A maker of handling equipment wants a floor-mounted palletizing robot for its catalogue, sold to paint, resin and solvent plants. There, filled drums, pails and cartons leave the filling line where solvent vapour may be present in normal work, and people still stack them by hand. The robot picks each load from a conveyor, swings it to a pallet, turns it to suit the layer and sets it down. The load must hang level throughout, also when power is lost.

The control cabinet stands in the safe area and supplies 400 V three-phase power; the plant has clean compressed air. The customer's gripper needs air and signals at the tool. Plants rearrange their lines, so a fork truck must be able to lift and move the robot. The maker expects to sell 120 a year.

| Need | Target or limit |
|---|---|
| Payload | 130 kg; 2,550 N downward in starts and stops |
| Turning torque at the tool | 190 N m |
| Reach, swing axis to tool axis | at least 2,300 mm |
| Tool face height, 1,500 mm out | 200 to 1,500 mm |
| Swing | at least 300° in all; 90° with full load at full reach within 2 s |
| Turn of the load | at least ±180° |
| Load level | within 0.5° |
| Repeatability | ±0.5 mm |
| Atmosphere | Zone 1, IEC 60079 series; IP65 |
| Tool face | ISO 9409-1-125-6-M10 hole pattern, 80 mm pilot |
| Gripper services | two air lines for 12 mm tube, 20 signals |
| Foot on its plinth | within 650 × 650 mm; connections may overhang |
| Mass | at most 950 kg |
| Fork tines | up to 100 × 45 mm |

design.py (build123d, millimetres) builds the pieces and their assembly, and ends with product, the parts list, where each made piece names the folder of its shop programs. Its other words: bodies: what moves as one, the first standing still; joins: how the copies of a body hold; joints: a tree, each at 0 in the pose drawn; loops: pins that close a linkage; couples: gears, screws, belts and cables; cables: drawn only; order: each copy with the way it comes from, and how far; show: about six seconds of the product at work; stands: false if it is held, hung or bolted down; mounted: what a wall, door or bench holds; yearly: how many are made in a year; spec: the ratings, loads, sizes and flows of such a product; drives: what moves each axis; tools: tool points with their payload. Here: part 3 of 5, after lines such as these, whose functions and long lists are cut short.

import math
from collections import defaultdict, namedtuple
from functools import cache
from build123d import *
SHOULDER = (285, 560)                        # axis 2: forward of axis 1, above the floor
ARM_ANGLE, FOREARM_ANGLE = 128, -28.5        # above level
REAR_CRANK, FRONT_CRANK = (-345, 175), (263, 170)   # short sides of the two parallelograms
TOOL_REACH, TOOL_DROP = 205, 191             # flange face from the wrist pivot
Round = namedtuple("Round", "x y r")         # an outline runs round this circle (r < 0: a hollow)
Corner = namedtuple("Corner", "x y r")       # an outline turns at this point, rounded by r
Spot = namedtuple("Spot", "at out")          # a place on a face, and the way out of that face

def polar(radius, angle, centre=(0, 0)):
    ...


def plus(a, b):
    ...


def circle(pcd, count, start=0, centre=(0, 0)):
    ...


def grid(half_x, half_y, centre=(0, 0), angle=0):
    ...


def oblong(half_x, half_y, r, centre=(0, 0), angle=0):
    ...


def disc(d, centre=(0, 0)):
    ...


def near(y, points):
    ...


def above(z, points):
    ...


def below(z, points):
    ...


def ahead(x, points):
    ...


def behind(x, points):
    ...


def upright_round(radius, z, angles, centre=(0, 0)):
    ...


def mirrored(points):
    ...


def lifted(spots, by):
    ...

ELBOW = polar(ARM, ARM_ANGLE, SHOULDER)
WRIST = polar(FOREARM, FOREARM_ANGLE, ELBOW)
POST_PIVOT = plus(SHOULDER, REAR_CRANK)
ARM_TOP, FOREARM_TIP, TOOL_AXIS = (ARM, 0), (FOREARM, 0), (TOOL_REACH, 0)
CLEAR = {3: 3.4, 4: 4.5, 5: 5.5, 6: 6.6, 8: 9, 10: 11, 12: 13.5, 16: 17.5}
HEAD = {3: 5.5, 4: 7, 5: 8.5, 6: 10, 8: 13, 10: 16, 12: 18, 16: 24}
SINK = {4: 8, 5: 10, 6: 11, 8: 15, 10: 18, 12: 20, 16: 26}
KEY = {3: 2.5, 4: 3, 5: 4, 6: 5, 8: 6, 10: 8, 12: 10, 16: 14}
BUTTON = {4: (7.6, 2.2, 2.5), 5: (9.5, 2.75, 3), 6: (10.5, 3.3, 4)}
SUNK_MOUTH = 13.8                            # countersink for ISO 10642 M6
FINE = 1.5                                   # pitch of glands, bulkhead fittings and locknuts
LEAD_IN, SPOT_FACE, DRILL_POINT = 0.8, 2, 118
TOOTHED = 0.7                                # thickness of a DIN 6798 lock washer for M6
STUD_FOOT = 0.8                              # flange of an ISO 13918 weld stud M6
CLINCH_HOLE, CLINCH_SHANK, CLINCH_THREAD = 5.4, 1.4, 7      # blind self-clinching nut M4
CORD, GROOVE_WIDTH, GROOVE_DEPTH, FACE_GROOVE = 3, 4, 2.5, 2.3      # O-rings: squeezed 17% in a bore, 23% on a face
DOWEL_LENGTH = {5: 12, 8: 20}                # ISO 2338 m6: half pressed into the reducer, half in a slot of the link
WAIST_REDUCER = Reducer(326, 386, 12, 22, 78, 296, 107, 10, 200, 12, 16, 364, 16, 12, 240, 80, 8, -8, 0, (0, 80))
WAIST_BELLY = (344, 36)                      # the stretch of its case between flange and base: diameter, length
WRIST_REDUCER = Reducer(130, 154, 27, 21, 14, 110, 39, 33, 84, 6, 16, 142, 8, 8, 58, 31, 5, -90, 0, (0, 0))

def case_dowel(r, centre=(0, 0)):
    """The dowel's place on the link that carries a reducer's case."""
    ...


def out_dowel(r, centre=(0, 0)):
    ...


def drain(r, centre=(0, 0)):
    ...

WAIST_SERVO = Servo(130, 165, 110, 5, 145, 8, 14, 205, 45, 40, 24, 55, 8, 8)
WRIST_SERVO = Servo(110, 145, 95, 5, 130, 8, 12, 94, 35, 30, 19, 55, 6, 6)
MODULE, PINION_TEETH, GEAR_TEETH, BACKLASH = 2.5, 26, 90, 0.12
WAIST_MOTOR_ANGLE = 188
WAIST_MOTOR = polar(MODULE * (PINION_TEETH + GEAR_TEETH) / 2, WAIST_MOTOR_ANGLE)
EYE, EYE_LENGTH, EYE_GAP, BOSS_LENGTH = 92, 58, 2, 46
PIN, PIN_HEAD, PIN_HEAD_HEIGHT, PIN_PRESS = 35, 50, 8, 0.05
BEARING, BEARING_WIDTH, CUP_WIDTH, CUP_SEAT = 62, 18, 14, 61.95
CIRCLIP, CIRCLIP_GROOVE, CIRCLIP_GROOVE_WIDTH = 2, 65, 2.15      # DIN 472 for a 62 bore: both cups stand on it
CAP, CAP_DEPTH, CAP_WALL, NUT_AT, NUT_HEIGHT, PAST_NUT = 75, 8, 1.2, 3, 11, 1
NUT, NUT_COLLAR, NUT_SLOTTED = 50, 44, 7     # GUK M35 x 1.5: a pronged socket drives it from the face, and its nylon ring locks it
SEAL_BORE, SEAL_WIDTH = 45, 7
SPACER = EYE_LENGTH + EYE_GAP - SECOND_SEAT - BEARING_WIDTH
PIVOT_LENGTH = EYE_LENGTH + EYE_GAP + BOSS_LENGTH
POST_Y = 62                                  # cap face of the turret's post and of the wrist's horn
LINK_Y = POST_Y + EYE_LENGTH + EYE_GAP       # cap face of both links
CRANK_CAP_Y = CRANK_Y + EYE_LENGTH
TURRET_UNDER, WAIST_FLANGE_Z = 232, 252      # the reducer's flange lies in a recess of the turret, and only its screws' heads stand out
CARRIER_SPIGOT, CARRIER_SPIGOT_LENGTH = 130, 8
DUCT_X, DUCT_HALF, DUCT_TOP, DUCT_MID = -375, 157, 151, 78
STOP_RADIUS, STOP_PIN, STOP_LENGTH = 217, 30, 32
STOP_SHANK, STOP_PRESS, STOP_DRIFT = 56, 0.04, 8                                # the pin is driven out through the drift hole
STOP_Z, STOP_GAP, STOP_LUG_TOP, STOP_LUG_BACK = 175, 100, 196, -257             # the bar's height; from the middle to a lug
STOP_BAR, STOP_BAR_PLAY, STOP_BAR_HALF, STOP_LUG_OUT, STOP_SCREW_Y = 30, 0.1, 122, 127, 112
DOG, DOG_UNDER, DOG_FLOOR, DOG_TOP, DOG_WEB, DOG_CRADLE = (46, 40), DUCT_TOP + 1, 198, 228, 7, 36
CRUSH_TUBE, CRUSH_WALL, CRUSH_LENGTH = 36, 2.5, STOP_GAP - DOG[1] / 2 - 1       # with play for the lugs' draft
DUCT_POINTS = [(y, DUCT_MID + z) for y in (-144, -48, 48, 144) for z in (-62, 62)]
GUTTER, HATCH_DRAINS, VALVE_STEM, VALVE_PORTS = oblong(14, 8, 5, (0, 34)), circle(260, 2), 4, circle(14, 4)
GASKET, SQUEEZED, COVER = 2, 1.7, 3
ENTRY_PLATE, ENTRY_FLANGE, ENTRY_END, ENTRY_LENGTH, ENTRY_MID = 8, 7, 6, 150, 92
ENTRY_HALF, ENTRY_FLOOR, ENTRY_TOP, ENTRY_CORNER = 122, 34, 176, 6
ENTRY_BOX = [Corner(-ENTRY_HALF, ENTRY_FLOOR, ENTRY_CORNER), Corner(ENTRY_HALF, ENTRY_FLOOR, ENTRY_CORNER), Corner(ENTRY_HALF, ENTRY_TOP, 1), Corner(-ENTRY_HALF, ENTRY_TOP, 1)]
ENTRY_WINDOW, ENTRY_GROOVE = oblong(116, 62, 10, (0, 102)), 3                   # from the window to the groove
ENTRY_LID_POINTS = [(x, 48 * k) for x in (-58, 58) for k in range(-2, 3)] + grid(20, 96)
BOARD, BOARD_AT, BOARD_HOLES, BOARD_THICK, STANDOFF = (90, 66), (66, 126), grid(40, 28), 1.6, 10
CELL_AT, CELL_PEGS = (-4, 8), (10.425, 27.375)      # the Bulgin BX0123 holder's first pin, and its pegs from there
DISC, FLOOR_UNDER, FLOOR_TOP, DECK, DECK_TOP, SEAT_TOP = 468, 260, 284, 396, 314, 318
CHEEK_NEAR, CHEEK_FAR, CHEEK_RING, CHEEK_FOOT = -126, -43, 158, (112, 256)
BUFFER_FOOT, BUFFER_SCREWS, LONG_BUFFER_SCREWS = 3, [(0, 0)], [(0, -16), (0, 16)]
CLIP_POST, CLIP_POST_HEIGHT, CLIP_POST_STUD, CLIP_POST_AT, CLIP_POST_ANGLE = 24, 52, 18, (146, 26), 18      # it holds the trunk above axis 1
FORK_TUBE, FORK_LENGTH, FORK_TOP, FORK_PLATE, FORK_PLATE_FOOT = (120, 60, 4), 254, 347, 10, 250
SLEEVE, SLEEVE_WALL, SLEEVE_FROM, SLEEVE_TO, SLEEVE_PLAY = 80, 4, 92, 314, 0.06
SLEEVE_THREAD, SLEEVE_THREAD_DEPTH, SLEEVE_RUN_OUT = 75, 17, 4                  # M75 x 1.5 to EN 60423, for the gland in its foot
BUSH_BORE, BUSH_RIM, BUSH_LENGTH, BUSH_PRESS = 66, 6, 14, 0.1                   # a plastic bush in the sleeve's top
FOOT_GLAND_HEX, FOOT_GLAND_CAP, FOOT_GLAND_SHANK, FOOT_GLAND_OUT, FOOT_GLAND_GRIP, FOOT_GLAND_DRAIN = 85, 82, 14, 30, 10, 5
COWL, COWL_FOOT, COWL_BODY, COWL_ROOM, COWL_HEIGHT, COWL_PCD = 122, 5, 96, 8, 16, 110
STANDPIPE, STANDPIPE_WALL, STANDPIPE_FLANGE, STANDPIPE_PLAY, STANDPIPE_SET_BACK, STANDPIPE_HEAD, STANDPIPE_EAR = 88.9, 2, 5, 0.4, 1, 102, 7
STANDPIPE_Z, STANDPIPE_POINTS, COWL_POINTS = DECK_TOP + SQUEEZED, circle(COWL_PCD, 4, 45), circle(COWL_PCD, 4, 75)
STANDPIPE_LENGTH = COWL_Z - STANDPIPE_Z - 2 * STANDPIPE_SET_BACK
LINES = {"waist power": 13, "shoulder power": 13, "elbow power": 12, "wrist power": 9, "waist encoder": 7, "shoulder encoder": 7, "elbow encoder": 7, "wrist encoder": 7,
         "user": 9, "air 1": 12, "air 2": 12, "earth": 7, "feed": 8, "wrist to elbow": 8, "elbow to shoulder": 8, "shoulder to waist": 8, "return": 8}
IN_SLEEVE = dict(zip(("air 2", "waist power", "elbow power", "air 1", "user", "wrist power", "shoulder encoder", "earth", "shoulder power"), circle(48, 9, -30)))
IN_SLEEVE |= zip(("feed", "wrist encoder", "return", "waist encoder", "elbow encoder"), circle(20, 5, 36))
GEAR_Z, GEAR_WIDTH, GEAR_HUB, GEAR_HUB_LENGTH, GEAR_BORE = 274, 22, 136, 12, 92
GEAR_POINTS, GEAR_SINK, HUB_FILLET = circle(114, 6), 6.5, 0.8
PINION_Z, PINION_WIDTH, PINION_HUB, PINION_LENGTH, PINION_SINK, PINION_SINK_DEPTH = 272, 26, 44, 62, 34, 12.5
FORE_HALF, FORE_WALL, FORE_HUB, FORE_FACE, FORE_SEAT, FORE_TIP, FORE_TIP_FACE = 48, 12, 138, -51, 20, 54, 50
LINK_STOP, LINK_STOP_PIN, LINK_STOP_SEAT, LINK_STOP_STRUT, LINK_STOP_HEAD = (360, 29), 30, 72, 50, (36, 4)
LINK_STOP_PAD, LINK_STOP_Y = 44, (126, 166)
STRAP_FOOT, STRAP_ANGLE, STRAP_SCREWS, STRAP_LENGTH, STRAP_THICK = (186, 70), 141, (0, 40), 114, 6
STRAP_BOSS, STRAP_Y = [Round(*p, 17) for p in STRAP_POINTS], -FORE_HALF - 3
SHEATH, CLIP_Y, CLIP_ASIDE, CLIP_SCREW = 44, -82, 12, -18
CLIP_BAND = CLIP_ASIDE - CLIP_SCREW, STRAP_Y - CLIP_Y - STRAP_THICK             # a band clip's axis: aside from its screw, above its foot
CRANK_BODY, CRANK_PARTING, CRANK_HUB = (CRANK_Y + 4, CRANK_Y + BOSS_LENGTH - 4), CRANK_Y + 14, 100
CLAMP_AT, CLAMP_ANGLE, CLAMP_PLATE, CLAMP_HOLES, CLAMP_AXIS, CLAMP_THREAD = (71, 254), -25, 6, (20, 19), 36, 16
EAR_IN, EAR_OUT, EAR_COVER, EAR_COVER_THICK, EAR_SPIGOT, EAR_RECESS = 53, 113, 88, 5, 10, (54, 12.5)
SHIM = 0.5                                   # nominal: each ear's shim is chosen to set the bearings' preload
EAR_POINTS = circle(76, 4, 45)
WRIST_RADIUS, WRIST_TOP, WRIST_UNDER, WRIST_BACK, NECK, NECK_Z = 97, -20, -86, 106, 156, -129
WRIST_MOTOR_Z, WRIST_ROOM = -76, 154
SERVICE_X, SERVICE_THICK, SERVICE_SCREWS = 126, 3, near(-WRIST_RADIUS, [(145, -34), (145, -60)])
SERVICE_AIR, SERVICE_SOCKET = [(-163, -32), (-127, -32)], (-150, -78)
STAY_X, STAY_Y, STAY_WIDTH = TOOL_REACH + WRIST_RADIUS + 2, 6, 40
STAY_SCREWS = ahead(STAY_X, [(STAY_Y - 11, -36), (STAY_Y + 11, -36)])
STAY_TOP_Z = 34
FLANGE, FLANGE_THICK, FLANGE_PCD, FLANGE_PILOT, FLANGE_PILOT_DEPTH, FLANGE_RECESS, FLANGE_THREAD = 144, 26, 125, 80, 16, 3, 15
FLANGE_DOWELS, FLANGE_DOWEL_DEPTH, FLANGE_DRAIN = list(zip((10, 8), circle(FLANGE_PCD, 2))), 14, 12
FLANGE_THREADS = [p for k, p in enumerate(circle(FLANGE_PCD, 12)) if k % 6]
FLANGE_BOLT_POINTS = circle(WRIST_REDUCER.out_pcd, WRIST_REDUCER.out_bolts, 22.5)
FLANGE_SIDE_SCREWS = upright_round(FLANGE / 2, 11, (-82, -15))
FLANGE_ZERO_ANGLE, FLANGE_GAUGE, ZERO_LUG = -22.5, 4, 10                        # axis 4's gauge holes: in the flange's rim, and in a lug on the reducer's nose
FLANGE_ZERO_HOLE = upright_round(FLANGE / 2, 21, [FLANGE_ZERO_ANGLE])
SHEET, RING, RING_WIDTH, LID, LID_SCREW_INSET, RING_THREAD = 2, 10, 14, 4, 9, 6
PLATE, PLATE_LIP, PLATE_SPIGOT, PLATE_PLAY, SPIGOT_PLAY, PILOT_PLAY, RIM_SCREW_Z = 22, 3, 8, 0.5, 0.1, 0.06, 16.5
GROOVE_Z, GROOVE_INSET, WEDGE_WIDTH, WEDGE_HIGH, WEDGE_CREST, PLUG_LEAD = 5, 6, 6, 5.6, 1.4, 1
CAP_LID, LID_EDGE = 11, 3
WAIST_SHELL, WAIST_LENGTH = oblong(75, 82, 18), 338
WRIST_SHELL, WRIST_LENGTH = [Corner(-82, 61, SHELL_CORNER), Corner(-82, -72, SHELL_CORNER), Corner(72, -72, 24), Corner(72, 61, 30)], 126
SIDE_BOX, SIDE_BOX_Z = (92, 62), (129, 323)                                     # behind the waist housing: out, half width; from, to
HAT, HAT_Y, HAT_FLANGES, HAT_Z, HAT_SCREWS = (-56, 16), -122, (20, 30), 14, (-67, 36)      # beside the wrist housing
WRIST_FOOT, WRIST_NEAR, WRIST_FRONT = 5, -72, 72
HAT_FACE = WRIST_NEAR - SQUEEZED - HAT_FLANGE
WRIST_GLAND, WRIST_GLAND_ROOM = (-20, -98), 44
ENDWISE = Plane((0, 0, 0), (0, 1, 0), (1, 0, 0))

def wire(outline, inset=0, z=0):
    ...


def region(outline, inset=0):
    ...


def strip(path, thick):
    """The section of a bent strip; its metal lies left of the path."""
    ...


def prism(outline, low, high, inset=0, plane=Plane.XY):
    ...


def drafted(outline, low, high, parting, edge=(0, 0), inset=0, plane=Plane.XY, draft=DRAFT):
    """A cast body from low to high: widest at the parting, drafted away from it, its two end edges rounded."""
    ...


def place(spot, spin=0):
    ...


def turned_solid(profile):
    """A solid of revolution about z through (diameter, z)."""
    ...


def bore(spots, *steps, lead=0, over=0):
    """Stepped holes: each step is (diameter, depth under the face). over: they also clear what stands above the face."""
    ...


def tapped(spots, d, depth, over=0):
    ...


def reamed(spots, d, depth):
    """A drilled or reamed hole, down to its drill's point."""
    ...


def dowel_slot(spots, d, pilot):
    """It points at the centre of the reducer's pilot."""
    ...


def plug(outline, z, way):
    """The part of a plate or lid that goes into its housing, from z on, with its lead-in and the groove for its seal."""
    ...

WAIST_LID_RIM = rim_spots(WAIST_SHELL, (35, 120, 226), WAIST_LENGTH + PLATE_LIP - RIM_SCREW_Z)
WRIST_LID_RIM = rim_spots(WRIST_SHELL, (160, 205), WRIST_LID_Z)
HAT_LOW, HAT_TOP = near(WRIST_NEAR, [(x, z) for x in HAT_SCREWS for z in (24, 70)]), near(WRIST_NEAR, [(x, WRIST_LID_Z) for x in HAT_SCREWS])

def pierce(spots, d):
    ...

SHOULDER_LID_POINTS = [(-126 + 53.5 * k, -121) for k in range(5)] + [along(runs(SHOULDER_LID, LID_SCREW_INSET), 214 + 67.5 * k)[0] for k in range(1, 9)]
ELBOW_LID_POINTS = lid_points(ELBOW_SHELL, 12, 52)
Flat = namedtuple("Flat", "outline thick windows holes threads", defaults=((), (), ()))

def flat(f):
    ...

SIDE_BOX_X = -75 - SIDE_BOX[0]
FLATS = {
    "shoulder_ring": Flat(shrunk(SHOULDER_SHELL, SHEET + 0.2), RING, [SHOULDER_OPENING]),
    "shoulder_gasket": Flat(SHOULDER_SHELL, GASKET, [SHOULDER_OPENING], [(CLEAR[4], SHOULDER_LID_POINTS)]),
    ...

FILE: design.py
def make_entry_lid():
    return flat(FLATS["entry_lid"])


def make_entry_flange():
    return flat(FLATS["entry_flange"])


def make_entry_end():
    return flat(FLATS["entry_end"])


def make_standpipe_gasket():
    return flat(FLATS["standpipe_gasket"])


def make_standpipe_foot():
    return flat(FLATS["standpipe_foot"])


def make_standpipe_head():
    return flat(FLATS["standpipe_head"])


def make_arm_plate():
    return flat(FLATS["arm_plate"])


def make_fork_plate():
    return flat(FLATS["fork_plate"])


def make_sheath_strap():
    return flat(FLATS["sheath_strap"])


def make_sheath_bracket():
    return flat(FLATS["sheath_bracket"])


def lid_ring(f, points):
    """Its threads are blind, so that none passes the lid's gasket by."""
    with BuildPart() as part:
        add(flat(f))
        tapped(above(RING, points), 4, RING_THREAD)
    return part.part


def make_shoulder_ring():
    return lid_ring(FLATS["shoulder_ring"], SHOULDER_LID_POINTS)


def make_elbow_ring():
    return lid_ring(FLATS["elbow_ring"], ELBOW_LID_POINTS)


def make_entry_top():
    return lid_ring(FLATS["entry_top"], ENTRY_LID_POINTS)


def make_entry_plate():
    with BuildPart() as part:
        add(flat(FLATS["entry_plate"]))
        with Locations(*DUCT_POINTS):
            Cone(SUNK_MOUTH / 2, CLEAR[6] / 2, (SUNK_MOUTH - CLEAR[6]) / 2, align=(Align.CENTER, Align.CENTER, Align.MIN), mode=Mode.SUBTRACT)
        with BuildSketch():
            add(region(ENTRY_WINDOW, -ENTRY_GROOVE - GROOVE_WIDTH))
            add(region(ENTRY_WINDOW, -ENTRY_GROOVE), mode=Mode.SUBTRACT)
        extrude(amount=FACE_GROOVE, mode=Mode.SUBTRACT)
    return part.part


ENTRY_PATH = [Corner(-ENTRY_HALF, ENTRY_TOP - RING, 0), *ENTRY_BOX[:2], Corner(ENTRY_HALF, ENTRY_TOP - RING, 0)]


def make_entry_box():
    with BuildPart() as part:
        extrude(strip(ENTRY_PATH, SHEET), ENTRY_LENGTH, (0, 0, 1))
    return part.part


SIDE_BOX_PATH = [Corner(-75, SIDE_BOX[1], 0), Corner(SIDE_BOX_X, SIDE_BOX[1], 4), Corner(SIDE_BOX_X, -SIDE_BOX[1], 4), Corner(-75, -SIDE_BOX[1], 0)]
HAT_PATH = [Corner(HAT[0], HAT_FACE, 0), Corner(HAT[0], HAT_Y, 4), Corner(HAT[1], HAT_Y, 4), Corner(HAT[1], HAT_FACE, 0)]
STAY_PATH = [Corner(STAY_X + SHEET, -48, 0), Corner(STAY_X + SHEET, -12, 4), Corner(TOOL_REACH + WRIST_FRONT + SHEET, 20, 2), Corner(TOOL_REACH + WRIST_FRONT + SHEET, STAY_TOP_Z + 8, 0)]
STAY_FOOT_HOLES, STAY_TOP_HOLES = ahead(STAY_X + SHEET, [(s.at[2], -s.at[1]) for s in STAY_SCREWS]), ahead(TOOL_REACH + WRIST_FRONT + SHEET, [(STAY_TOP_Z, -STAY_Y)])
SERVICE_PATH = [Corner(SERVICE_X + 32, -WRIST_RADIUS, 0), Corner(SERVICE_X, -WRIST_RADIUS, 6), Corner(SERVICE_X, -184, 0)]
SERVICE_Z, SERVICE_FOOT_Z, SERVICE_STEP = (-98, -15), (-70, -24), -110


def make_side_box():
    with BuildPart() as part:
        extrude(Pos(0, 0, SIDE_BOX_Z[0]) * strip(SIDE_BOX_PATH, SHEET), SIDE_BOX_Z[1] - SIDE_BOX_Z[0], (0, 0, 1))
    return part.part


def make_wrist_box():
    with BuildPart() as part:
        extrude(Pos(0, 0, HAT_Z) * strip(HAT_PATH, SHEET), WRIST_LENGTH - HAT_Z, (0, 0, 1))
    return part.part


def make_wrist_stay():
    """Drawn in the arm's plane; its z runs toward -y."""
    with BuildPart() as part:
        extrude(Pos(0, 0, -STAY_Y - STAY_WIDTH / 2) * strip(STAY_PATH, SHEET), STAY_WIDTH, (0, 0, 1))
        pierce(STAY_FOOT_HOLES, CLEAR[5])
        pierce(STAY_TOP_HOLES, CLEAR[4])
    return part.part


def make_service_bracket():
    with BuildPart() as part:
        extrude(Pos(0, 0, SERVICE_Z[0]) * strip(SERVICE_PATH, SERVICE_THICK), SERVICE_Z[1] - SERVICE_Z[0], (0, 0, 1))
        for low, high in ((SERVICE_Z[0], SERVICE_FOOT_Z[0]), (SERVICE_FOOT_Z[1], SERVICE_Z[1])):
            add(Solid.make_box(60, 20, high - low, Plane((SERVICE_X - 10, SERVICE_STEP, low))), mode=Mode.SUBTRACT)
        bore(SERVICE_SCREWS, (CLEAR[6], 1), over=SERVICE_THICK + 1)
        bore(behind(SERVICE_X, [*SERVICE_AIR, SERVICE_SOCKET]), (20.5, SERVICE_THICK))
    return part.part


WRIST_LID = [*WRIST_SHELL[:2], Corner(HAT[0], WRIST_NEAR, 7), Corner(HAT[0], HAT_Y, 4), Corner(HAT[1], HAT_Y, 4), Corner(HAT[1], WRIST_NEAR, 7), *WRIST_SHELL[2:]]


def make_waist_lid():
    with BuildPart() as part:
        add(prism(WAIST_SHELL, WAIST_LENGTH, WAIST_LENGTH + CAP_LID))
        fillet(part.edges().group_by(Axis.Z)[-1], LID_EDGE)
        plug(WAIST_SHELL, WAIST_LENGTH, -1)
        tapped(lifted(WAIST_LID_RIM, -SHEET), 5, 10, over=1)
    return part.part


def make_wrist_lid():
    with BuildPart() as part:
        add(prism(WRIST_LID, WRIST_LENGTH, WRIST_LENGTH + CAP_LID))
        plug(WRIST_SHELL, WRIST_LENGTH, -1)
        tapped(lifted(WRIST_LID_RIM + HAT_TOP, -SHEET), 4, 10, over=1)
        bore(above(WRIST_LENGTH + CAP_LID, [WRIST_GLAND]), (WRIST_GLAND_ROOM, CAP_LID))
    return part.part


def make_standpipe():
    """Tube to EN 10220; a TIG fillet all round joins it to each flange."""
    with BuildPart() as part:
        with BuildSketch():
            Circle(STANDPIPE / 2)
            Circle(STANDPIPE / 2 - STANDPIPE_WALL, mode=Mode.SUBTRACT)
        extrude(amount=STANDPIPE_LENGTH)
    return part.part


def make_fork_pocket():
    w, h, t = FORK_TUBE
    with BuildPart() as part:
        with BuildSketch(Plane.YZ):
            RectangleRounded(w, h, 2 * t)
            RectangleRounded(w - 2 * t, h - 2 * t, t, mode=Mode.SUBTRACT)
        extrude(amount=FORK_LENGTH / 2, both=True)
    return part.part


# ================================================================ turned pieces, as (diameter, z)
def lathe_piece(profile):
    with BuildPart() as part:
        with BuildSketch(Plane.XZ):
            Polygon(*[(d / 2, z) for d, z in profile], align=None)
        revolve(axis=Axis.Z)
    return part.part


def bush(inside, outside, low, high, lead=0.5):
    return [(inside + 2 * lead, low), (outside - 2 * lead, low), (outside, low + lead), (outside, high - lead), (outside - 2 * lead, high),
            (inside + 2 * lead, high), (inside, high - lead), (inside, low + lead)]


PIN_TIP, PIN_THREAD_END, PIN_RELIEF = PAST_NUT - NUT_AT, -NUT_AT - NUT_HEIGHT, 32.6
PIN_SEAT, PIN_NECK = -EYE_LENGTH - EYE_GAP, -PIVOT_LENGTH + PIN_HEAD_HEIGHT
PIN_PROFILE = [(0, PIN_TIP), (PIN - 2.4, PIN_TIP), (PIN, PIN_TIP - 1.2), (PIN, PIN_THREAD_END), (PIN_RELIEF, PIN_THREAD_END), (PIN_RELIEF, PIN_THREAD_END - 3),
               (PIN, PIN_THREAD_END - 3), (PIN, PIN_SEAT), (PIN + PIN_PRESS, PIN_SEAT - 1), (PIN + PIN_PRESS, PIN_NECK + 3), (PIN - 1, PIN_NECK + 3), (PIN - 1, PIN_NECK),
               (PIN_HEAD, PIN_NECK), (PIN_HEAD, -PIVOT_LENGTH + 1), (PIN_HEAD - 2, -PIVOT_LENGTH), (0, -PIVOT_LENGTH)]
EAR_BEARING = EAR_OUT - EAR_SPIGOT - SHIM - BEARING_WIDTH
# The wrist's pin is a push fit. Its head and nut clamp both cones and spacers to the forearm's tip
WRIST_PIN, WRIST_PIN_HEAD, WRIST_PIN_HEAD_HEIGHT, WRIST_PIN_GRIP = PIN - 0.01, 44, 7, EAR_BEARING + BEARING_WIDTH
WRIST_PIN_TIP, WRIST_PIN_TOP = -WRIST_PIN_GRIP - NUT_HEIGHT - PAST_NUT, WRIST_PIN_GRIP + WRIST_PIN_HEAD_HEIGHT
WRIST_PIN_PROFILE = [(0, WRIST_PIN_TIP), (PIN - 2.4, WRIST_PIN_TIP), (PIN, WRIST_PIN_TIP + 1.2), (PIN, -WRIST_PIN_GRIP), (PIN_RELIEF, -WRIST_PIN_GRIP), (PIN_RELIEF, 3 - WRIST_PIN_GRIP),
                     (WRIST_PIN, 3 - WRIST_PIN_GRIP), (WRIST_PIN, WRIST_PIN_GRIP - 3), (PIN - 1, WRIST_PIN_GRIP - 3), (PIN - 1, WRIST_PIN_GRIP), (WRIST_PIN_HEAD, WRIST_PIN_GRIP),
                     (WRIST_PIN_HEAD, WRIST_PIN_TOP - 1), (WRIST_PIN_HEAD - 2, WRIST_PIN_TOP), (0, WRIST_PIN_TOP)]
EAR_COVER_PROFILE = [(0, EAR_COVER_THICK), (EAR_COVER - 2, EAR_COVER_THICK), (EAR_COVER, EAR_COVER_THICK - 1), (EAR_COVER, 0), (CUP_SEAT - PILOT_PLAY, 0),
                     (CUP_SEAT - PILOT_PLAY, 1 - EAR_SPIGOT), (CUP_SEAT - PILOT_PLAY - 2, -EAR_SPIGOT), (EAR_RECESS[0], -EAR_SPIGOT),
                     (EAR_RECESS[0], EAR_RECESS[1] - EAR_SPIGOT), (0, EAR_RECESS[1] - EAR_SPIGOT)]
STOP_PROFILE = [(0, -STOP_SHANK), (STOP_PIN + STOP_PRESS - 2, -STOP_SHANK), (STOP_PIN + STOP_PRESS, 1 - STOP_SHANK), (STOP_PIN + STOP_PRESS, STOP_LENGTH - 1),
                (STOP_PIN + STOP_PRESS - 2, STOP_LENGTH), (0, STOP_LENGTH)]
STOP_BAR_PROFILE = [(0, -STOP_BAR_HALF), (STOP_BAR - STOP_BAR_PLAY - 2, -STOP_BAR_HALF), (STOP_BAR - STOP_BAR_PLAY, 1 - STOP_BAR_HALF), (STOP_BAR - STOP_BAR_PLAY, STOP_BAR_HALF - 1),
                    (STOP_BAR - STOP_BAR_PLAY - 2, STOP_BAR_HALF), (0, STOP_BAR_HALF)]
LINK_STOP_FOOT, LINK_STOP_TOP = FORE_HALF - LINK_STOP_SEAT, LINK_STOP_Y[1] + LINK_STOP_HEAD[1]
LINK_STOP_PROFILE = [(0, LINK_STOP_FOOT), (LINK_STOP_PIN + STOP_PRESS - 2, LINK_STOP_FOOT), (LINK_STOP_PIN + STOP_PRESS, LINK_STOP_FOOT + 1), (LINK_STOP_PIN + STOP_PRESS, LINK_STOP_Y[1] - 3),
                     (LINK_STOP_PIN - 1, LINK_STOP_Y[1] - 3), (LINK_STOP_PIN - 1, LINK_STOP_Y[1]), (LINK_STOP_HEAD[0], LINK_STOP_Y[1]), (LINK_STOP_HEAD[0], LINK_STOP_TOP - 1),
                     (LINK_STOP_HEAD[0] - 2, LINK_STOP_TOP), (0, LINK_STOP_TOP)]
CLIP_POST_PROFILE = [(0, -CLIP_POST_STUD), (9.4, -CLIP_POST_STUD), (12, 1.3 - CLIP_POST_STUD), (12, -3), (9.4, -3), (9.4, 0), (CLIP_POST, 0), (CLIP_POST, CLIP_POST_HEIGHT - 1),
                     (CLIP_POST - 2, CLIP_POST_HEIGHT), (0, CLIP_POST_HEIGHT)]

FLANGE_PROFILE = [(0, FLANGE_PILOT_DEPTH), (FLANGE_PILOT, FLANGE_PILOT_DEPTH), (FLANGE_PILOT, LEAD_IN), (FLANGE_PILOT + 2 * LEAD_IN, 0), (FLANGE - 2, 0), (FLANGE, 1), (FLANGE, FLANGE_THICK - 1),
                  (FLANGE - 2, FLANGE_THICK), (WRIST_REDUCER.carrier + 1, FLANGE_THICK), (WRIST_REDUCER.carrier, FLANGE_THICK - 0.5),
                  (WRIST_REDUCER.carrier, FLANGE_THICK - FLANGE_RECESS), (0, FLANGE_THICK - FLANGE_RECESS)]
SLEEVE_THREAD_END = SLEEVE_FROM + SLEEVE_THREAD_DEPTH
SLEEVE_PROFILE = [(SLEEVE_THREAD, SLEEVE_FROM), (SLEEVE - 2, SLEEVE_FROM), (SLEEVE - SLEEVE_PLAY, SLEEVE_FROM + 1), (SLEEVE - SLEEVE_PLAY, SLEEVE_TO - 1), (SLEEVE - 2, SLEEVE_TO),
                  (SLEEVE - 2 * SLEEVE_WALL + 3, SLEEVE_TO), (SLEEVE - 2 * SLEEVE_WALL, SLEEVE_TO - 1.5), (SLEEVE - 2 * SLEEVE_WALL, SLEEVE_THREAD_END + SLEEVE_RUN_OUT),
                  (SLEEVE_THREAD - FINE, SLEEVE_THREAD_END + SLEEVE_RUN_OUT), (SLEEVE_THREAD - FINE, SLEEVE_THREAD_END), (SLEEVE_THREAD, SLEEVE_THREAD_END)]
SPACER_PROFILE, WRIST_SPACER_PROFILE = bush(PIN + 0.2, SEAL_BORE, 0, SPACER), bush(PIN + 0.2, SEAL_BORE, 0, EAR_BEARING - FORE_TIP_FACE)


def make_pivot_pin():
    """z = 0 is the cap face of its pivot; the thread is M35 x 1.5."""
    return lathe_piece(PIN_PROFILE)


WRIST_PIN_HOLES, WRIST_PIN_HOLE = above(WRIST_PIN_TOP, circle(28, 2)), 5


def make_wrist_pin():
    """A pin spanner in its head holds it while its M35 x 1.5 nut is drawn up."""
    with BuildPart() as part:
        add(lathe_piece(WRIST_PIN_PROFILE))
        reamed(WRIST_PIN_HOLES, WRIST_PIN_HOLE, WRIST_PIN_HOLE)
    return part.part


def make_seal_ring():
    return lathe_piece(SPACER_PROFILE)


def make_wrist_spacer():
    return lathe_piece(WRIST_SPACER_PROFILE)


def make_stop_pin():
    return lathe_piece(STOP_PROFILE)


def make_stop_bar():
    return lathe_piece(STOP_BAR_PROFILE)


def make_crush_tube():
    with BuildPart() as part:
        with BuildSketch():
            Circle(CRUSH_TUBE / 2)
            Circle(CRUSH_TUBE / 2 - CRUSH_WALL, mode=Mode.SUBTRACT)
        extrude(amount=CRUSH_LENGTH)
    return part.part


def make_link_stop():
    """z is the product's y."""
    return lathe_piece(LINK_STOP_PROFILE)


DOG_CRADLES, DOG_BORE = [(0, side * (DOG_WEB + DOG_CRADLE) / 2) for side in (-1, 1)], near(-DOG[1] / 2, [(0, STOP_Z)])


def make_stop_dog():
    """The waist's stop pin runs into one cradle or the other; z as in the product."""
    with BuildPart() as part:
        with BuildSketch(Plane.XY.offset(DOG_UNDER)):
            Rectangle(*DOG)
        extrude(amount=DOG_TOP - DOG_UNDER)
        bore(above(DOG_TOP, DOG_CRADLES), (DOG_CRADLE, DOG_TOP - DOG_FLOOR))
        bore(DOG_BORE, (STOP_BAR, DOG[1]))
    return part.part


def make_clip_post():
    """It is screwed in by a bar through its cross hole; its stud is M12."""
    with BuildPart() as part:
        add(lathe_piece(CLIP_POST_PROFILE))
        tapped(above(CLIP_POST_HEIGHT, [(0, 0)]), 6, 12)
        bore(ahead(CLIP_POST / 2, [(0, CLIP_POST_HEIGHT / 2)]), (6, CLIP_POST))
    return part.part


def make_cable_sleeve():
    return lathe_piece(SLEEVE_PROFILE)


def make_ear_cover():
    with BuildPart() as part:
        add(lathe_piece(EAR_COVER_PROFILE))
        bore(above(EAR_COVER_THICK, EAR_POINTS), (CLEAR[5], EAR_COVER_THICK))
    return part.part


FLANGE_CARRIER_DOWEL = below(FLANGE_PILOT_DEPTH, out_dowel(WRIST_REDUCER)), WRIST_REDUCER.dowel, (0, 0)


def make_tool_flange():
    with BuildPart() as part:
        add(lathe_piece(FLANGE_PROFILE))
        tapped(below(0, FLANGE_THREADS), 10, FLANGE_THREAD)
        for d, at in FLANGE_DOWELS:
            bore(below(0, [at]), (d, FLANGE_DOWEL_DEPTH), (d - 0.2, FLANGE_DOWEL_DEPTH + 2))
        add(prism(dowel_slot(*FLANGE_CARRIER_DOWEL), FLANGE_PILOT_DEPTH, FLANGE_THICK), mode=Mode.SUBTRACT)
        bore(below(FLANGE_PILOT_DEPTH, drain(WRIST_REDUCER)), (FLANGE_DRAIN, FLANGE_THICK))
        bore(FLANGE_ZERO_HOLE, (FLANGE_GAUGE, 4), over=1)
        bore(below(FLANGE_PILOT_DEPTH, FLANGE_BOLT_POINTS), (CLEAR[8], FLANGE_THICK))
        tapped(FLANGE_SIDE_SCREWS, 6, 10, over=1)
    return part.part


def gear_outline(teeth):
    """Involute spur teeth, 20 degrees, one of them on +x."""
    pitch = MODULE * teeth / 2
    base, root, tip = pitch * math.cos(math.radians(20)), pitch - 1.25 * MODULE, pitch + MODULE
    involute = lambda r: math.degrees(math.sqrt(max(r * r / base ** 2 - 1, 0)) - math.acos(min(base / r, 1)))
    half = lambda r: math.degrees((math.pi * MODULE - BACKLASH) / 4 / pitch) + involute(pitch) - involute(r)
    radii = [root + (tip - root) * k / 6 for k in range(7)]
    edges = []
    for k in range(teeth):
        mid, step = 360 * k / teeth, 360 / teeth
        up, down = [polar(r, mid - half(r)) for r in radii], [polar(r, mid + half(r)) for r in radii[::-1]]
        edges += [Edge.make_spline([Vector(p) for p in up]), Edge.make_three_point_arc(up[-1], polar(tip, mid), down[0]), Edge.make_spline([Vector(p) for p in down]),
                  Edge.make_three_point_arc(down[-1], polar(root, mid + step / 2), polar(root, mid + step - half(root)))]
    return Face(Wire(edges))


def key_top(servo):
    return servo.shaft / 2 + 3


def keyway(servo, low, high):
    return Solid.make_box(key_top(servo) + 0.3, servo.key, high - low, Plane((0, -servo.key / 2, low)))


def hub_foot(part, size, z):
    return [e for e in part.edges().filter_by(GeomType.CIRCLE) if abs(2 * e.radius - size) + abs(e.arc_center.Z - z) < 1e-4]


def make_centre_gear():
    with BuildPart() as part:
        extrude(gear_outline(GEAR_TEETH), GEAR_WIDTH, (0, 0, 1))
        add(prism(disc(GEAR_HUB), -GEAR_HUB_LENGTH, 0))
        fillet(hub_foot(part, GEAR_HUB, 0), HUB_FILLET)
        bore(below(-GEAR_HUB_LENGTH, [(0, 0)]), (GEAR_BORE, GEAR_WIDTH + GEAR_HUB_LENGTH), lead=LEAD_IN)
        bore(above(GEAR_WIDTH, GEAR_POINTS), (SINK[6], GEAR_SINK), (CLEAR[6], GEAR_WIDTH + GEAR_HUB_LENGTH))
    return part.part


def make_waist_pinion():
    with BuildPart() as part:
        extrude(gear_outline(PINION_TEETH), PINION_WIDTH, (0, 0, 1))
        add(prism(disc(PINION_HUB), PINION_WIDTH, PINION_LENGTH))
        fillet(hub_foot(part, PINION_HUB, PINION_WIDTH), HUB_FILLET)
        bore(above(PINION_LENGTH, [(0, 0)]), (WAIST_SERVO.shaft, PINION_LENGTH), lead=LEAD_IN)
        bore(below(0, [(0, 0)]), (PINION_SINK, PINION_SINK_DEPTH))
        add(keyway(WAIST_SERVO, 0, PINION_LENGTH), mode=Mode.SUBTRACT)
    return part.part


def make_backup_board():
    """Intrinsically safe battery backup for the four encoders."""
    return flat(Flat(oblong(BOARD[0] / 2, BOARD[1] / 2, 3), BOARD_THICK, holes=[(3.2, BOARD_HOLES + [plus(CELL_AT, (x, 0)) for x in CELL_PEGS])]))


# ================================================================ bought parts
def hexagon(across, low, high, sides=6, spin=0):
    r = across / 2 / math.cos(math.pi / sides)
    return Solid.extrude(Face(Wire.make_polygon([(*p, low) for p in circle(2 * r, sides, spin)])), (0, 0, high - low))


def screw(head, d, length, key, socket):
    top, tip = head[-1][1], min(0.12 * d, 0.6)
    return turned_solid([(0, -length), (d - 2 * tip, -length), (d, tip - length), *head, (0, top)]) - hexagon(key, top - socket, top)


@cache
def cap_screw(d, length):
    return screw([(d, 0), (HEAD[d], 0), (HEAD[d], 0.9 * d), (HEAD[d] - 0.18 * d, d)], d, length, KEY[d], 0.55 * d)


@cache
def button_screw(d, length):
    across, high, key = BUTTON[d]
    return screw([(d, 0), (across, 0), (across, 0.15 * high), (0.9 * across, 0.4 * high), (0.68 * across, 0.78 * high), (1.25 * key, high)], d, length, key, 0.6 * high)


def sunk_screw(d, length):
    return screw([(d, -0.62 * d), (2.24 * d, 0)], d, length, 0.67 * d, 0.4 * d)


def set_screw(d, length):
    return screw([(d, 0)], d, length, d / 2, 0.4 * d)


def tube(inside, outside, low, high):
    return turned_solid([(inside, low), (outside, low), (outside, high), (inside, high)])


def nut(d, across, high):
    return (hexagon(across, 0, high) & turned_solid([(d, 0), (across, 0), (1.16 * across, 0.1 * high), (1.16 * across, 0.9 * high), (across, high), (d, high)])).solid()


def bearing_seats(r):
    """Where a reducer's two main bearings lie, their width, outside and bore."""
    width = 8 if r.body < 150 else 13
    return (3 - r.back, r.thick + r.nose - width - 6), width, r.carrier + 4, r.carrier - 16


def reducer_case(r, points, threaded):
    (first, second), width, seat, _ = bearing_seats(r)
    end, groove, pilot = r.thick + r.nose, -r.back / 2, r.body - PILOT_PLAY
    outside = [(pilot - 2, -r.back), (pilot, 1 - r.back), (pilot, groove - 2), (r.body - 2 * GROOVE_DEPTH, groove - 2), (r.body - 2 * GROOVE_DEPTH, groove + 2), (pilot, groove + 2), (pilot, 0), (r.flange, 0), (r.flange, r.thick)]
    belly, shoulder = (WAIST_BELLY[0], r.thick + WAIST_BELLY[1]) if r is WAIST_REDUCER else (0, r.thick)
    outside += [(belly, r.thick), (belly, shoulder)] * bool(belly) + [(r.body, shoulder), (r.body, end)] * bool(r.nose)
    inside = [(r.carrier + 0.4, end), (r.carrier + 0.4, end - 4), (seat, end - 4), (seat, second), (r.carrier - 4, second), (r.carrier - 4, first + width), (seat, first + width), (seat, -r.back)]
    with BuildPart() as part:
        add(turned_solid(outside + inside))
        if threaded:
            bore(below(0, points), (r.bolt, r.thick))
        else:
            bore(above(r.thick, points), (CLEAR[r.bolt], r.thick))
        bore(below(0, mirrored(case_dowel(r))), (r.dowel, DOWEL_LENGTH[r.dowel] / 2))
        if r is WRIST_REDUCER:
            add(prism(oblong((r.flange - r.body) / 4 + 1, ZERO_LUG / 2, 1, polar((r.flange + r.body) / 4 - 1, -FLANGE_ZERO_ANGLE), -FLANGE_ZERO_ANGLE), r.thick, end))
            bore(upright_round(r.flange / 2, end - 5, [-FLANGE_ZERO_ANGLE]), (FLANGE_GAUGE, 5), over=1)
    return part.part


WAIST_INPUT = WAIST_FLANGE_Z - GEAR_Z + GEAR_HUB_LENGTH      # where the centre gear sits on the waist reducer's input


def reducer_carrier(r, start):
    """Output flange, the pack of cycloid discs between the bearings, and the rear flange."""
    (first, second), width, _, journal = bearing_seats(r)
    j, pilot = journal - 0.2, r.carrier - PILOT_PLAY
    outside = [(r.tail_d, -r.tail), (r.tail_d, -r.back + 2), (r.carrier - 6, -r.back + 2), (r.carrier - 6, first - 0.1), (j, first - 0.1), (j, first + width + 1), (r.carrier - 6, first + width + 1),
               (r.carrier - 6, second - 1), (j, second - 1), (j, second + width + 0.1), (pilot, second + width + 0.1), (pilot, r.face - 1), (r.carrier - 2, r.face)][2 * (r.tail < r.back):]
    if r is WAIST_REDUCER:
        inside = [(CARRIER_SPIGOT - PILOT_PLAY, r.face), (CARRIER_SPIGOT - PILOT_PLAY, r.face + CARRIER_SPIGOT_LENGTH), (r.bore, r.face + CARRIER_SPIGOT_LENGTH)]
        inside += [(d, WAIST_INPUT + z) for d, z in ((r.bore, 47.1), (119, 47.1), (119, 40.9), (110.1, 40.9), (110.1, 12), (140, 12))] + [(140, -r.tail)]
    else:
        inside = [(0, r.face), (0, r.face - 8), (r.bore, r.face - 8), (r.bore, -r.tail)]
    with BuildPart() as part:
        add(turned_solid(outside + inside))
        bore(above(r.face, circle(r.out_pcd, r.out_bolts, start)), (r.out_bolt, 2 * r.out_bolt + 2))
        bore(above(r.face, mirrored(out_dowel(r))), (r.dowel, DOWEL_LENGTH[r.dowel] / 2))
        bore(above(r.face, [r.drain]), (10 if r is WRIST_REDUCER else 8.5, r.face - second + width))      # from the discs' room
    return part.part


def reducer_bearing(r):
    _, width, seat, journal = bearing_seats(r)
    return tube(journal, seat, 0, width)


def o_ring(inside):
    return Solid.make_torus((inside + CORD) / 2, CORD / 2)


def waist_input():
    with BuildPart() as part:
        add(turned_solid([(d, WAIST_INPUT + z) for d, z in ((SLEEVE + 4, 47), (118, 47), (118, 41), (110, 41), (110, 10), (132, 10), (132, 0), (GEAR_BORE, 0), (GEAR_BORE, -4), (SLEEVE + 4, -4))]))
        bore(below(WAIST_INPUT, GEAR_POINTS), (6, 10))
    return part.part


def input_gear(s, r, seat, end):
    """The reducer's input gear, in the motor's frame: a keyed sleeve, a shank and the pinion."""
    shank, sleeve = r.bore * 0.62, r.bore - 1
    solid = turned_solid([(s.shaft, 8), (sleeve, 8), (sleeve, s.reach + 6), (shank, s.reach + 10), (shank, end - 14), (shank + 5, end - 14), (shank + 5, end), (SINK[s.tap], end),
                          (SINK[s.tap], seat), (CLEAR[s.tap], seat), (CLEAR[s.tap], s.reach), (s.shaft, s.reach)])
    return (solid - keyway(s, 8, s.reach)).solid()


def servo_frame(s):
    with BuildPart() as part:
        add(prism(oblong(s.side / 2, s.side / 2, 1), -s.flange, 0) & prism(disc(s.corners), -s.flange, 0))
        add([hexagon(s.side - 4, -s.frame, -s.flange, 8, 22.5), prism(disc(s.spigot - PILOT_PLAY), 0, s.nose)])
        add(turned_solid([(0, s.nose), (s.shaft + 6.2, s.nose), (s.shaft + 6.2, -26), (0.52 * s.side, -26), (0.52 * s.side, 16 - s.frame), (s.shaft + 0.2, 16 - s.frame), (s.shaft + 0.2, -s.frame), (0, -s.frame)]), mode=Mode.SUBTRACT)
        bore(above(0, circle(s.pcd, 4, 45)), (CLEAR[s.bolt], s.flange))
    return part.part


def servo_rotor(s):
    back = -s.frame - s.brake
    with BuildPart() as part:
        add(turned_solid([(0, s.reach), (s.shaft - 1.6, s.reach), (s.shaft, s.reach - 0.8), (s.shaft, 6), (s.shaft + 6, 6), (s.shaft + 6, -26.2), (0.52 * s.side - 2, -26.2), (0.52 * s.side - 2, 16.2 - s.frame),
                          (s.shaft, 16.2 - s.frame), (s.shaft, back), (9, back), (9, back - 14), (0, back - 14)]))
        add(Solid.make_box(8, s.key, s.reach - 18, Plane((key_top(s) - 8, -s.key / 2, 14))))
        bore(above(s.reach, [(0, 0)]), (s.tap, 2.5 * s.tap))
    return part.part


def earth_terminal(s):
    return below(-s.frame - s.brake - 5, [(0, -0.36 * s.side)])[0]


def servo_brake(s):
    back, terminal = -s.frame - s.brake, earth_terminal(s).at
    with BuildPart() as part:
        add([hexagon(s.side - 8, back, -s.frame, 8, 22.5), prism(disc(8, terminal[:2]), terminal[2], back)])
        bore(below(back, [(0, 0)]), (s.shaft + 0.6, s.brake))
    return part.part


def plugs(s):
    """The motor's two keyed round plugs, for power and for the encoder: their faces, where the cables leave toward +x, and diameters."""
    x, z, power = 0.22 * s.side + 22, -s.frame - s.brake - s.encoder / 2, 21 if s is WRIST_SERVO else 27
    return [((x, -9, z), power), ((x, power / 2 + 1, z), 15)]


def servo_encoder(s):
    back = -s.frame - s.brake
    with BuildPart() as part:
        add(drafted(disc(0.44 * s.side), back - s.encoder, back, back, (4, 0)))
        add([prism(disc(d, at[1:]), 0, at[0], plane=ENDWISE) for at, d in plugs(s)])
        bore(above(back, [(0, 0)]), (9.4, 16))
    return part.part


def bearing_cone():
    """32007 inner ring with its rollers; z = 0 is its back face."""
    return turned_solid([(PIN, 0), (48, 0), (48, 3), (57.9, 4), (51.1, BEARING_WIDTH - 1), (44, BEARING_WIDTH - 1), (44, BEARING_WIDTH), (PIN, BEARING_WIDTH)])


def bearing_cup():
    return turned_solid([(58, BEARING_WIDTH - CUP_WIDTH), (BEARING, BEARING_WIDTH - CUP_WIDTH), (BEARING, BEARING_WIDTH), (51.2, BEARING_WIDTH), (51.2, BEARING_WIDTH - 1)])


def lip_seal(shaft, outside, width):
    return turned_solid([(shaft + 3, 0), (outside, 0), (outside, width), (outside - 4, width), (outside - 4, 2), (shaft + 4, 2), (shaft + 3, width - 2), (shaft - 0.4, width - 3)])


def locknut():
    solid = turned_solid([(PIN, 0), (44, 0), (NUT, 1.5), (NUT, NUT_SLOTTED), (NUT_COLLAR, NUT_SLOTTED), (NUT_COLLAR, NUT_HEIGHT - 1), (NUT_COLLAR - 2, NUT_HEIGHT), (PIN, NUT_HEIGHT)])
    return solid.cut(*[Rot(0, 0, 90 * k) * Solid.make_box(4, 5, NUT_HEIGHT, Plane((NUT / 2 - 2.5, -2.5, 0))) for k in range(4)]).solid()


def circlip():
    """DIN 472, as it lies in its groove; its lugs are left off"""
    return (tube(CIRCLIP_GROOVE - 11, CIRCLIP_GROOVE, 0, CIRCLIP) - Solid.make_box(CIRCLIP_GROOVE, 14, CIRCLIP, Plane((0, -7, 0)))).solid()


def end_cap():
    """A steel cup in a rubber skin, 0.3 over its bore."""
    inside = CAP - 2 * CAP_WALL
    return turned_solid([(0, 0), (6, 0), (7, -0.5), (12, -0.5), (13, 0), (CAP - 1, 0), (CAP + 0.3, -0.6), (CAP + 0.3, -CAP_DEPTH), (inside, -CAP_DEPTH), (inside, -CAP_WALL), (0, -CAP_WALL)])


def blind_nut():
    """Self-clinching; z = 0 on the sheet's inner face, with the shank below it."""
    end = CLINCH_THREAD - CLINCH_SHANK
    return turned_solid([(4, -CLINCH_SHANK), (CLINCH_HOLE, -CLINCH_SHANK), (CLINCH_HOLE, 0), (8, 0), (8, 3), (5.2, 3), (5.2, end + 4), (0, end + 4), (0, end), (4, end)])


def blind_standoff():
    return turned_solid([(0, 0), (4.2, 0), (4.2, 16), (3, 16), (3, 8), (0, 8)])


def weld_stud():
    return turned_solid([(0, 0), (7.5, 0), (7.5, STUD_FOOT), (6, STUD_FOOT), (6, 12), (0, 12)])


def sealing_cord(outline, way=1):
    """The sponge wedge at its free size, in a plate's groove or (way = -1) a lid's; its ramp faces the way that the housing comes from."""
    low, high, crest = GROOVE_Z + 0.2, GROOVE_Z + WEDGE_WIDTH - 0.2, GROOVE_INSET - WEDGE_HIGH
    wedge = Solid.make_loft([wire(outline, inset, way * z) for inset, z in ((crest, low), (crest, low + WEDGE_CREST), (SHEET + PLATE_PLAY + 0.2, high))], ruled=True)
    return (wedge - prism(outline, -PLATE, PLATE, GROOVE_INSET)).solid()


def sleeve_bush():
    """z = 0 on the sleeve's end; the cables run on its rounded mouth."""
    inside = SLEEVE - 2 * SLEEVE_WALL + BUSH_PRESS
    with BuildPart() as part:
        add(turned_solid([(BUSH_BORE + 3, -BUSH_LENGTH), (inside - 1, -BUSH_LENGTH), (inside, 0.5 - BUSH_LENGTH), (inside, 0), (SLEEVE - 1, 0), (SLEEVE - 1, BUSH_RIM),
                          (BUSH_BORE, BUSH_RIM), (BUSH_BORE, 4 - BUSH_LENGTH)]))
        fillet(hub_foot(part, BUSH_BORE, BUSH_RIM), BUSH_RIM - 1)
    return part.part


def dowel(d):
    length, lead = DOWEL_LENGTH[d], d / 10
    return turned_solid([(0, 0), (d - 2 * lead, 0), (d, lead), (d, length - lead), (d - 2 * lead, length), (0, length)])


def buffer(size, points):
    with BuildPart() as part:
        add(drafted(oblong(size[1] / 2, size[0] / 2, 3), 0, size[2], 0, (0, 2)))
        bore(above(size[2], points), (SINK[6], size[2] - BUFFER_FOOT), (CLEAR[6], size[2]))
    return part.part


def entry_ring():
    """The O-ring as it lies in the entry plate's groove."""
    path = wire(ENTRY_WINDOW, -ENTRY_GROOVE - GROOVE_WIDTH / 2)
    return Solid.sweep(Face(Wire([Edge.make_circle(CORD / 2, Plane(path @ 0, z_dir=path % 0))])), path)


def cowl():
    """z = 0 on the standpipe's head. Its two halves, their inserts and its foot's gasket are drawn as one"""
    with BuildPart() as part:
        add(turned_solid([(0, COWL_ROOM), (SLEEVE + 4, COWL_ROOM), (SLEEVE + 4, 0), (COWL, 0), (COWL, COWL_FOOT), (COWL_BODY, COWL_FOOT), (COWL_BODY, COWL_HEIGHT - 2),
                          (COWL_BODY - 4, COWL_HEIGHT), (0, COWL_HEIGHT)]))
        bore(above(COWL_FOOT, COWL_POINTS), (CLEAR[4], COWL_FOOT))
        for line, at in IN_SLEEVE.items():
            bore(above(COWL_HEIGHT, [at]), (LINES[line], COWL_HEIGHT))
    return part.part


def sleeve_gland():
    """z = 0 on the sleeve's foot. Its split insert is lined up with the cowl's before the cap nut squeezes it round the lines, and its middle hole
    drains the sleeve. Body, insert and nut are drawn as one"""
    with BuildPart() as part:
        add(fitting(SLEEVE_THREAD, FOOT_GLAND_HEX, FOOT_GLAND_SHANK, FOOT_GLAND_OUT, FOOT_GLAND_CAP, FOOT_GLAND_DRAIN))
        bore(below(-FOOT_GLAND_SHANK, [(0, 0)]), (BUSH_BORE, FOOT_GLAND_SHANK + FOOT_GLAND_OUT - FOOT_GLAND_GRIP))
        fillet(hub_foot(part, BUSH_BORE, -FOOT_GLAND_SHANK), 3)
        for line, at in IN_SLEEVE.items():
            bore(above(FOOT_GLAND_OUT, mirrored([at])), (LINES[line], FOOT_GLAND_GRIP))
    return part.part


def umbrella_valve():
    """z = 0 on the hatch's underside; the bead of its stem holds it."""
    return turned_solid([(0, -2), (10, -2), (22, -0.6), (22, 0), (VALVE_STEM, 0), (VALVE_STEM, COVER), (VALVE_STEM + 1.2, COVER), (VALVE_STEM - 1, COVER + 3), (0, COVER + 3)])


def fitting(thread, across, shank, out, out_d, passage):
    """A gland, receptacle or valve: its thread goes through the wall at z = 0, its hexagon and nose stand outside."""
    solid = hexagon(across, 0, 6) + turned_solid([(0, -shank), (thread, -shank), (thread, 0), (out_d, 0), (out_d, out - 3), (out_d - 4, out), (0, out)])
    return (solid - prism(disc(passage), -shank, out) if passage else solid).solid()

def elbow_fitting(thread, across, nose, body, rise, passage):
    """A bulkhead coupling whose tail turns to +y."""
    tail = Plane((0, 0, 8 + body / 2), z_dir=(0, 1, 0))
    solid = fitting(thread, across, 12, 8 + body, body, 0) + tail * prism(disc(body - 1), 0, rise) + prism(disc(thread - 2.4), -nose, -12)
    return (solid - tail * prism(disc(passage), rise - 8, rise) - prism(disc(thread - 8), -nose, 6 - nose)).solid()


def band_clip():
    """Its foot lies on z = 0 with the screw at the origin; the band's axis runs along x."""
    across, high = CLIP_BAND
    with BuildPart() as part:
        add([prism(disc(SHEATH + 4, (across, high)), -7, 7, plane=ENDWISE), Solid.make_box(14, across + 14, 2, Plane((-7, -8, 0))), Solid.make_box(14, 12, 3, Plane((-7, across - 6, 0)))])
        add(prism(disc(SHEATH, (across, high)), -7, 7, plane=ENDWISE), mode=Mode.SUBTRACT)
        bore(above(2, [(0, 0)]), (CLEAR[6], 2))
    return part.part


def sheath_clamp():
    with BuildPart() as part:
        add(prism([Corner(-27, 0, 1), Round(0, -CLAMP_AXIS, 27), Corner(27, 0, 1)], -37, 37, plane=ENDWISE))
        add(prism(disc(SHEATH, (0, -CLAMP_AXIS)), -40, 40, plane=ENDWISE), mode=Mode.SUBTRACT)
        bore(above(0, grid(*CLAMP_HOLES)), (6, CLAMP_THREAD))
    return part.part


# ================================================================ where each copy sits, in the order of assembly
PLACES, BODIES, JOINS = defaultdict(list), defaultdict(list), []
UP, DOWN, NEAR, FAR, AHEAD, BEHIND = (0, 0, 1), (0, 0, -1), (0, -1, 0), (0, 1, 0), (1, 0, 0), (-1, 0, 0)
HOME, FLIP = Location(), Rot(180, 0, 0)


def side_frame(point, angle=0):
    return Pos(point[0], 0, point[1]) * Rot(0, -angle, 0)


def facing(y, point=(0, 0), way=NEAR):
    return place(Spot((point[0], y, point[1]), way))


def up(z):
    return Pos(0, 0, z)


def point(frame, at=(0, 0, 0)):
    return [round(v, 2) for v in (frame * Pos(at)).position]


def heading(frame, way=UP):
    return [round(v, 5) for v in (frame * Pos(way)).position - frame.position]


ARM_AT, FORE_AT, CRANK_AT, WRIST_AT = side_frame(SHOULDER, ARM_ANGLE), side_frame(ELBOW, FOREARM_ANGLE), side_frame(ELBOW), side_frame(WRIST)
REAR_AT, UPPER_AT = side_frame(POST_PIVOT, ARM_ANGLE), side_frame(plus(ELBOW, FRONT_CRANK), FOREARM_ANGLE)
WAIST_HOUSING_AT, SHOULDER_HOUSING_AT = Pos(*WAIST_MOTOR, SEAT_TOP), facing(CHEEK_NEAR, SHOULDER)
ELBOW_HOUSING_AT, WRIST_HOUSING_AT = FORE_AT * facing(FORE_FACE), WRIST_AT * Pos(*TOOL_AXIS, WRIST_TOP)
WAIST_SERVO_AT, SHOULDER_SERVO_AT = (at * up(PLATE) * Rot(0, 0, 180) * FLIP for at in (WAIST_HOUSING_AT, SHOULDER_HOUSING_AT))
ELBOW_SERVO_AT, WRIST_SERVO_AT = ELBOW_HOUSING_AT * up(PLATE) * FLIP, WRIST_AT * Pos(*TOOL_AXIS, WRIST_MOTOR_Z) * Rot(0, 0, -90) * FLIP
FLANGE_AT = WRIST_AT * Pos(*TOOL_AXIS, -TOOL_DROP)
POST_AT, CRANK_HUB_AT = facing(POST_Y, POST_PIVOT), facing(CRANK_CAP_Y, ELBOW, FAR)
CRANK_REAR_AT, CRANK_FRONT_AT = facing(LINK_Y, plus(ELBOW, REAR_CRANK)), facing(LINK_Y, plus(ELBOW, FRONT_CRANK))
HORN_AT = facing(POST_Y, plus(WRIST, FRONT_CRANK))
CLAMP_FRAME, STRAP_AT = CRANK_AT * facing(CRANK_BODY[1] + CLAMP_PLATE, CLAMP_AT) * Rot(0, 0, CLAMP_ANGLE), FORE_AT * facing(STRAP_Y, STRAP_FOOT) * Rot(0, 0, STRAP_ANGLE)
CLIP_AT = STRAP_AT * Pos(STRAP_LENGTH, CLIP_SCREW, STRAP_THICK)
TRUNK_CLIP_AT = Pos(*CLIP_POST_AT, DECK_TOP + CLIP_POST_HEIGHT) * Rot(0, 0, CLIP_POST_ANGLE)
ENTRY_PLATE_X = DUCT_X - SQUEEZED - ENTRY_PLATE
ENTRY_FLANGE_X = ENTRY_PLATE_X - ENTRY_FLANGE
ENTRY_END_X = ENTRY_FLANGE_X - ENTRY_LENGTH - ENTRY_END
BOARD_X = ENTRY_END_X + ENTRY_END + STANDOFF
ENTRY_LID_AT = Pos(ENTRY_FLANGE_X - ENTRY_LENGTH / 2, 0, ENTRY_TOP)
ENTRY_LID_EARTH = below(SQUEEZED, [(20, -66)])
PINION_TURN = Rot(0, 0, WAIST_MOTOR_ANGLE - 180 + 180 / PINION_TEETH)
SHOULDER_DRAW, WRIST_DRAW = (112, 130), (72, 80)       # input gears: the draw screw's seat and the gear's end, from the motor's face


def fit(name, body, *places):
    """Copies of a piece on a body; gives their names."""
    PLACES[name] += places
    names = [f"{name}-{k + 1}" for k in range(len(PLACES[name]) - len(places), len(PLACES[name]))]
    BODIES[body] += names
    return names


def last(name):
    return f"{name}-{len(PLACES[name])}"


def put(names, way=None, travel=0):
    return [{"put": names, "from": list(way), "travel": travel} if way else {"put": names}]


def lay(name, body, at, travel=0, way=UP, joined=None, how="press"):
    """One piece, which comes in along one of its own axes and may be joined to the last copy of another."""
    other, names = joined and last(joined), fit(name, body, at)
    JOINS.extend([[names[0], other, how]] * bool(joined))
    return put(names, travel and heading(at, way), travel)


def aside(name, steps, way, travel):
    """A group that is built on the bench and then put on."""
    return [{"group": name, "steps": steps}, *put(["@" + name], way, travel)]


def row(name, body, frame, spots, travel, spin=0, joined=None, how="press"):
    """Like pieces at several spots: one step for each direction."""
    ways = defaultdict(list)
    for at in (frame * place(s, spin) for s in spots):
        ways[tuple(heading(at))] += fit(name, body, at)
        JOINS.extend([[last(name), last(joined), how]] if joined else [])
    return [step for way, names in ways.items() for step in put(names, way, travel)]


def screws(name, body, frame, spots):
    return row(name, body, frame, spots, int(name.split("x")[-1]) + 2)


def greased(body, frame, spots):
    return row("Grease nipple", body, frame, lifted(spots, 1), 12)


def drain_rings(body, frame, seats):
    return row("Drain O-ring", body, frame, lifted(seats, -FACE_GROOVE / 2), 10)


def gasket(name, body, at, way=UP):
    return lay(name, body, at * up((SQUEEZED - GASKET) / 2), 10, way)


def backs(spots, wall_thick):
    return [Spot(s.at, tuple(-o for o in s.out)) for s in lifted(spots, -wall_thick)]


def locked(name, nut, body, frame, spots, wall_thick, spin=0):
    """Fittings through a wall, each with a locknut behind it. The sealing ring that each is sold with is not drawn"""
    return row(name, body, frame, spots, 50, spin) + row(nut, body, frame, backs(spots, wall_thick), 45)


def earthed(body, frame, spots):
    """A bonding point on a casting: the lead's ring lug, which is not drawn, lies under the screw's head"""
    return row("Toothed washer", body, frame, spots, 10) + screws("Cap screw M6x12", body, frame, lifted(spots, TOOTHED))


def studs(sheet, body, frame, spots):
    """Earth studs are welded on, so that no hole passes through a purged wall."""
    return (row("Earth stud", body, frame, spots, 10, joined=sheet, how="weld") + row("Toothed washer", body, frame, lifted(spots, STUD_FOOT), 14)
            + row("Earth nut", body, frame, lifted(spots, STUD_FOOT + TOOTHED), 14))


def reducer(axis, r, at, case_body, carrier_body, carrier_at=None, more=()):
    """The bought unit, with its O-ring and the dowels that clock its case and its carrier."""
    seats, carrier_at, length = bearing_seats(r)[0], carrier_at or at, DOWEL_LENGTH[r.dowel]
    unit = fit(f"{axis} reducer case", case_body, at) + fit(f"{axis} reducer carrier", carrier_body, carrier_at) + fit(f"{axis} main bearing", case_body, *[at * up(z) for z in seats])
    pin = f"Dowel {r.dowel}x{length}"
    return (put(unit + list(more)) + lay(f"{axis} O-ring", case_body, at * up(-r.back / 2), r.back, DOWN)
            + row(pin, case_body, at, below(length / 2, mirrored(case_dowel(r))), length, joined=f"{axis} reducer case")
            + row(pin, carrier_body, carrier_at, above(r.face - length / 2, mirrored(out_dowel(r))), length, joined=f"{axis} reducer carrier"))


def servo(axis, body, at, rotor_at=None):
    return put([copy for part in ("motor", "brake", "encoder") for copy in fit(f"{axis} {part}", body, at)] + fit(f"{axis} rotor", f"{axis.lower()} rotor", rotor_at or at))


def motor(axis, s, body, at, draw, draw_screw, bolt):
    """The motor gets the reducer's input gear on the bench and goes in with it."""
    rotor = f"{axis.lower()} rotor"
    steps = servo(axis, body, at) + lay(f"{axis} input gear", rotor, at, s.reach) + screws(draw_screw, rotor, at, above(draw[0], [(0, 0)]))
    return aside(f"{axis.lower()} motor", steps, heading(at, DOWN), draw[1] + 60) + screws(bolt, body, at, below(-s.flange, circle(s.pcd, 4, 45)))


def motor_seat(axis, body, at, points, screw, d, more=list):
    """The plate is bedded on anaerobic flange sealant, which closes its screw holes and is no piece"""
    plate = lay(f"{axis} plate", body, at) + lay(f"{axis} spigot ring", body, at * up(-PLATE_SPIGOT / 2), 10, DOWN) + more()
    return (aside(f"{axis.lower()} plate", plate, heading(at), 20) + screws(screw, body, at, above(PLATE - d - 1, points))
            + lay(f"{axis} cord", body, at, 20) + lay(f"{axis} motor ring", body, at * up(PLATE - FACE_GROOVE / 2), 10))
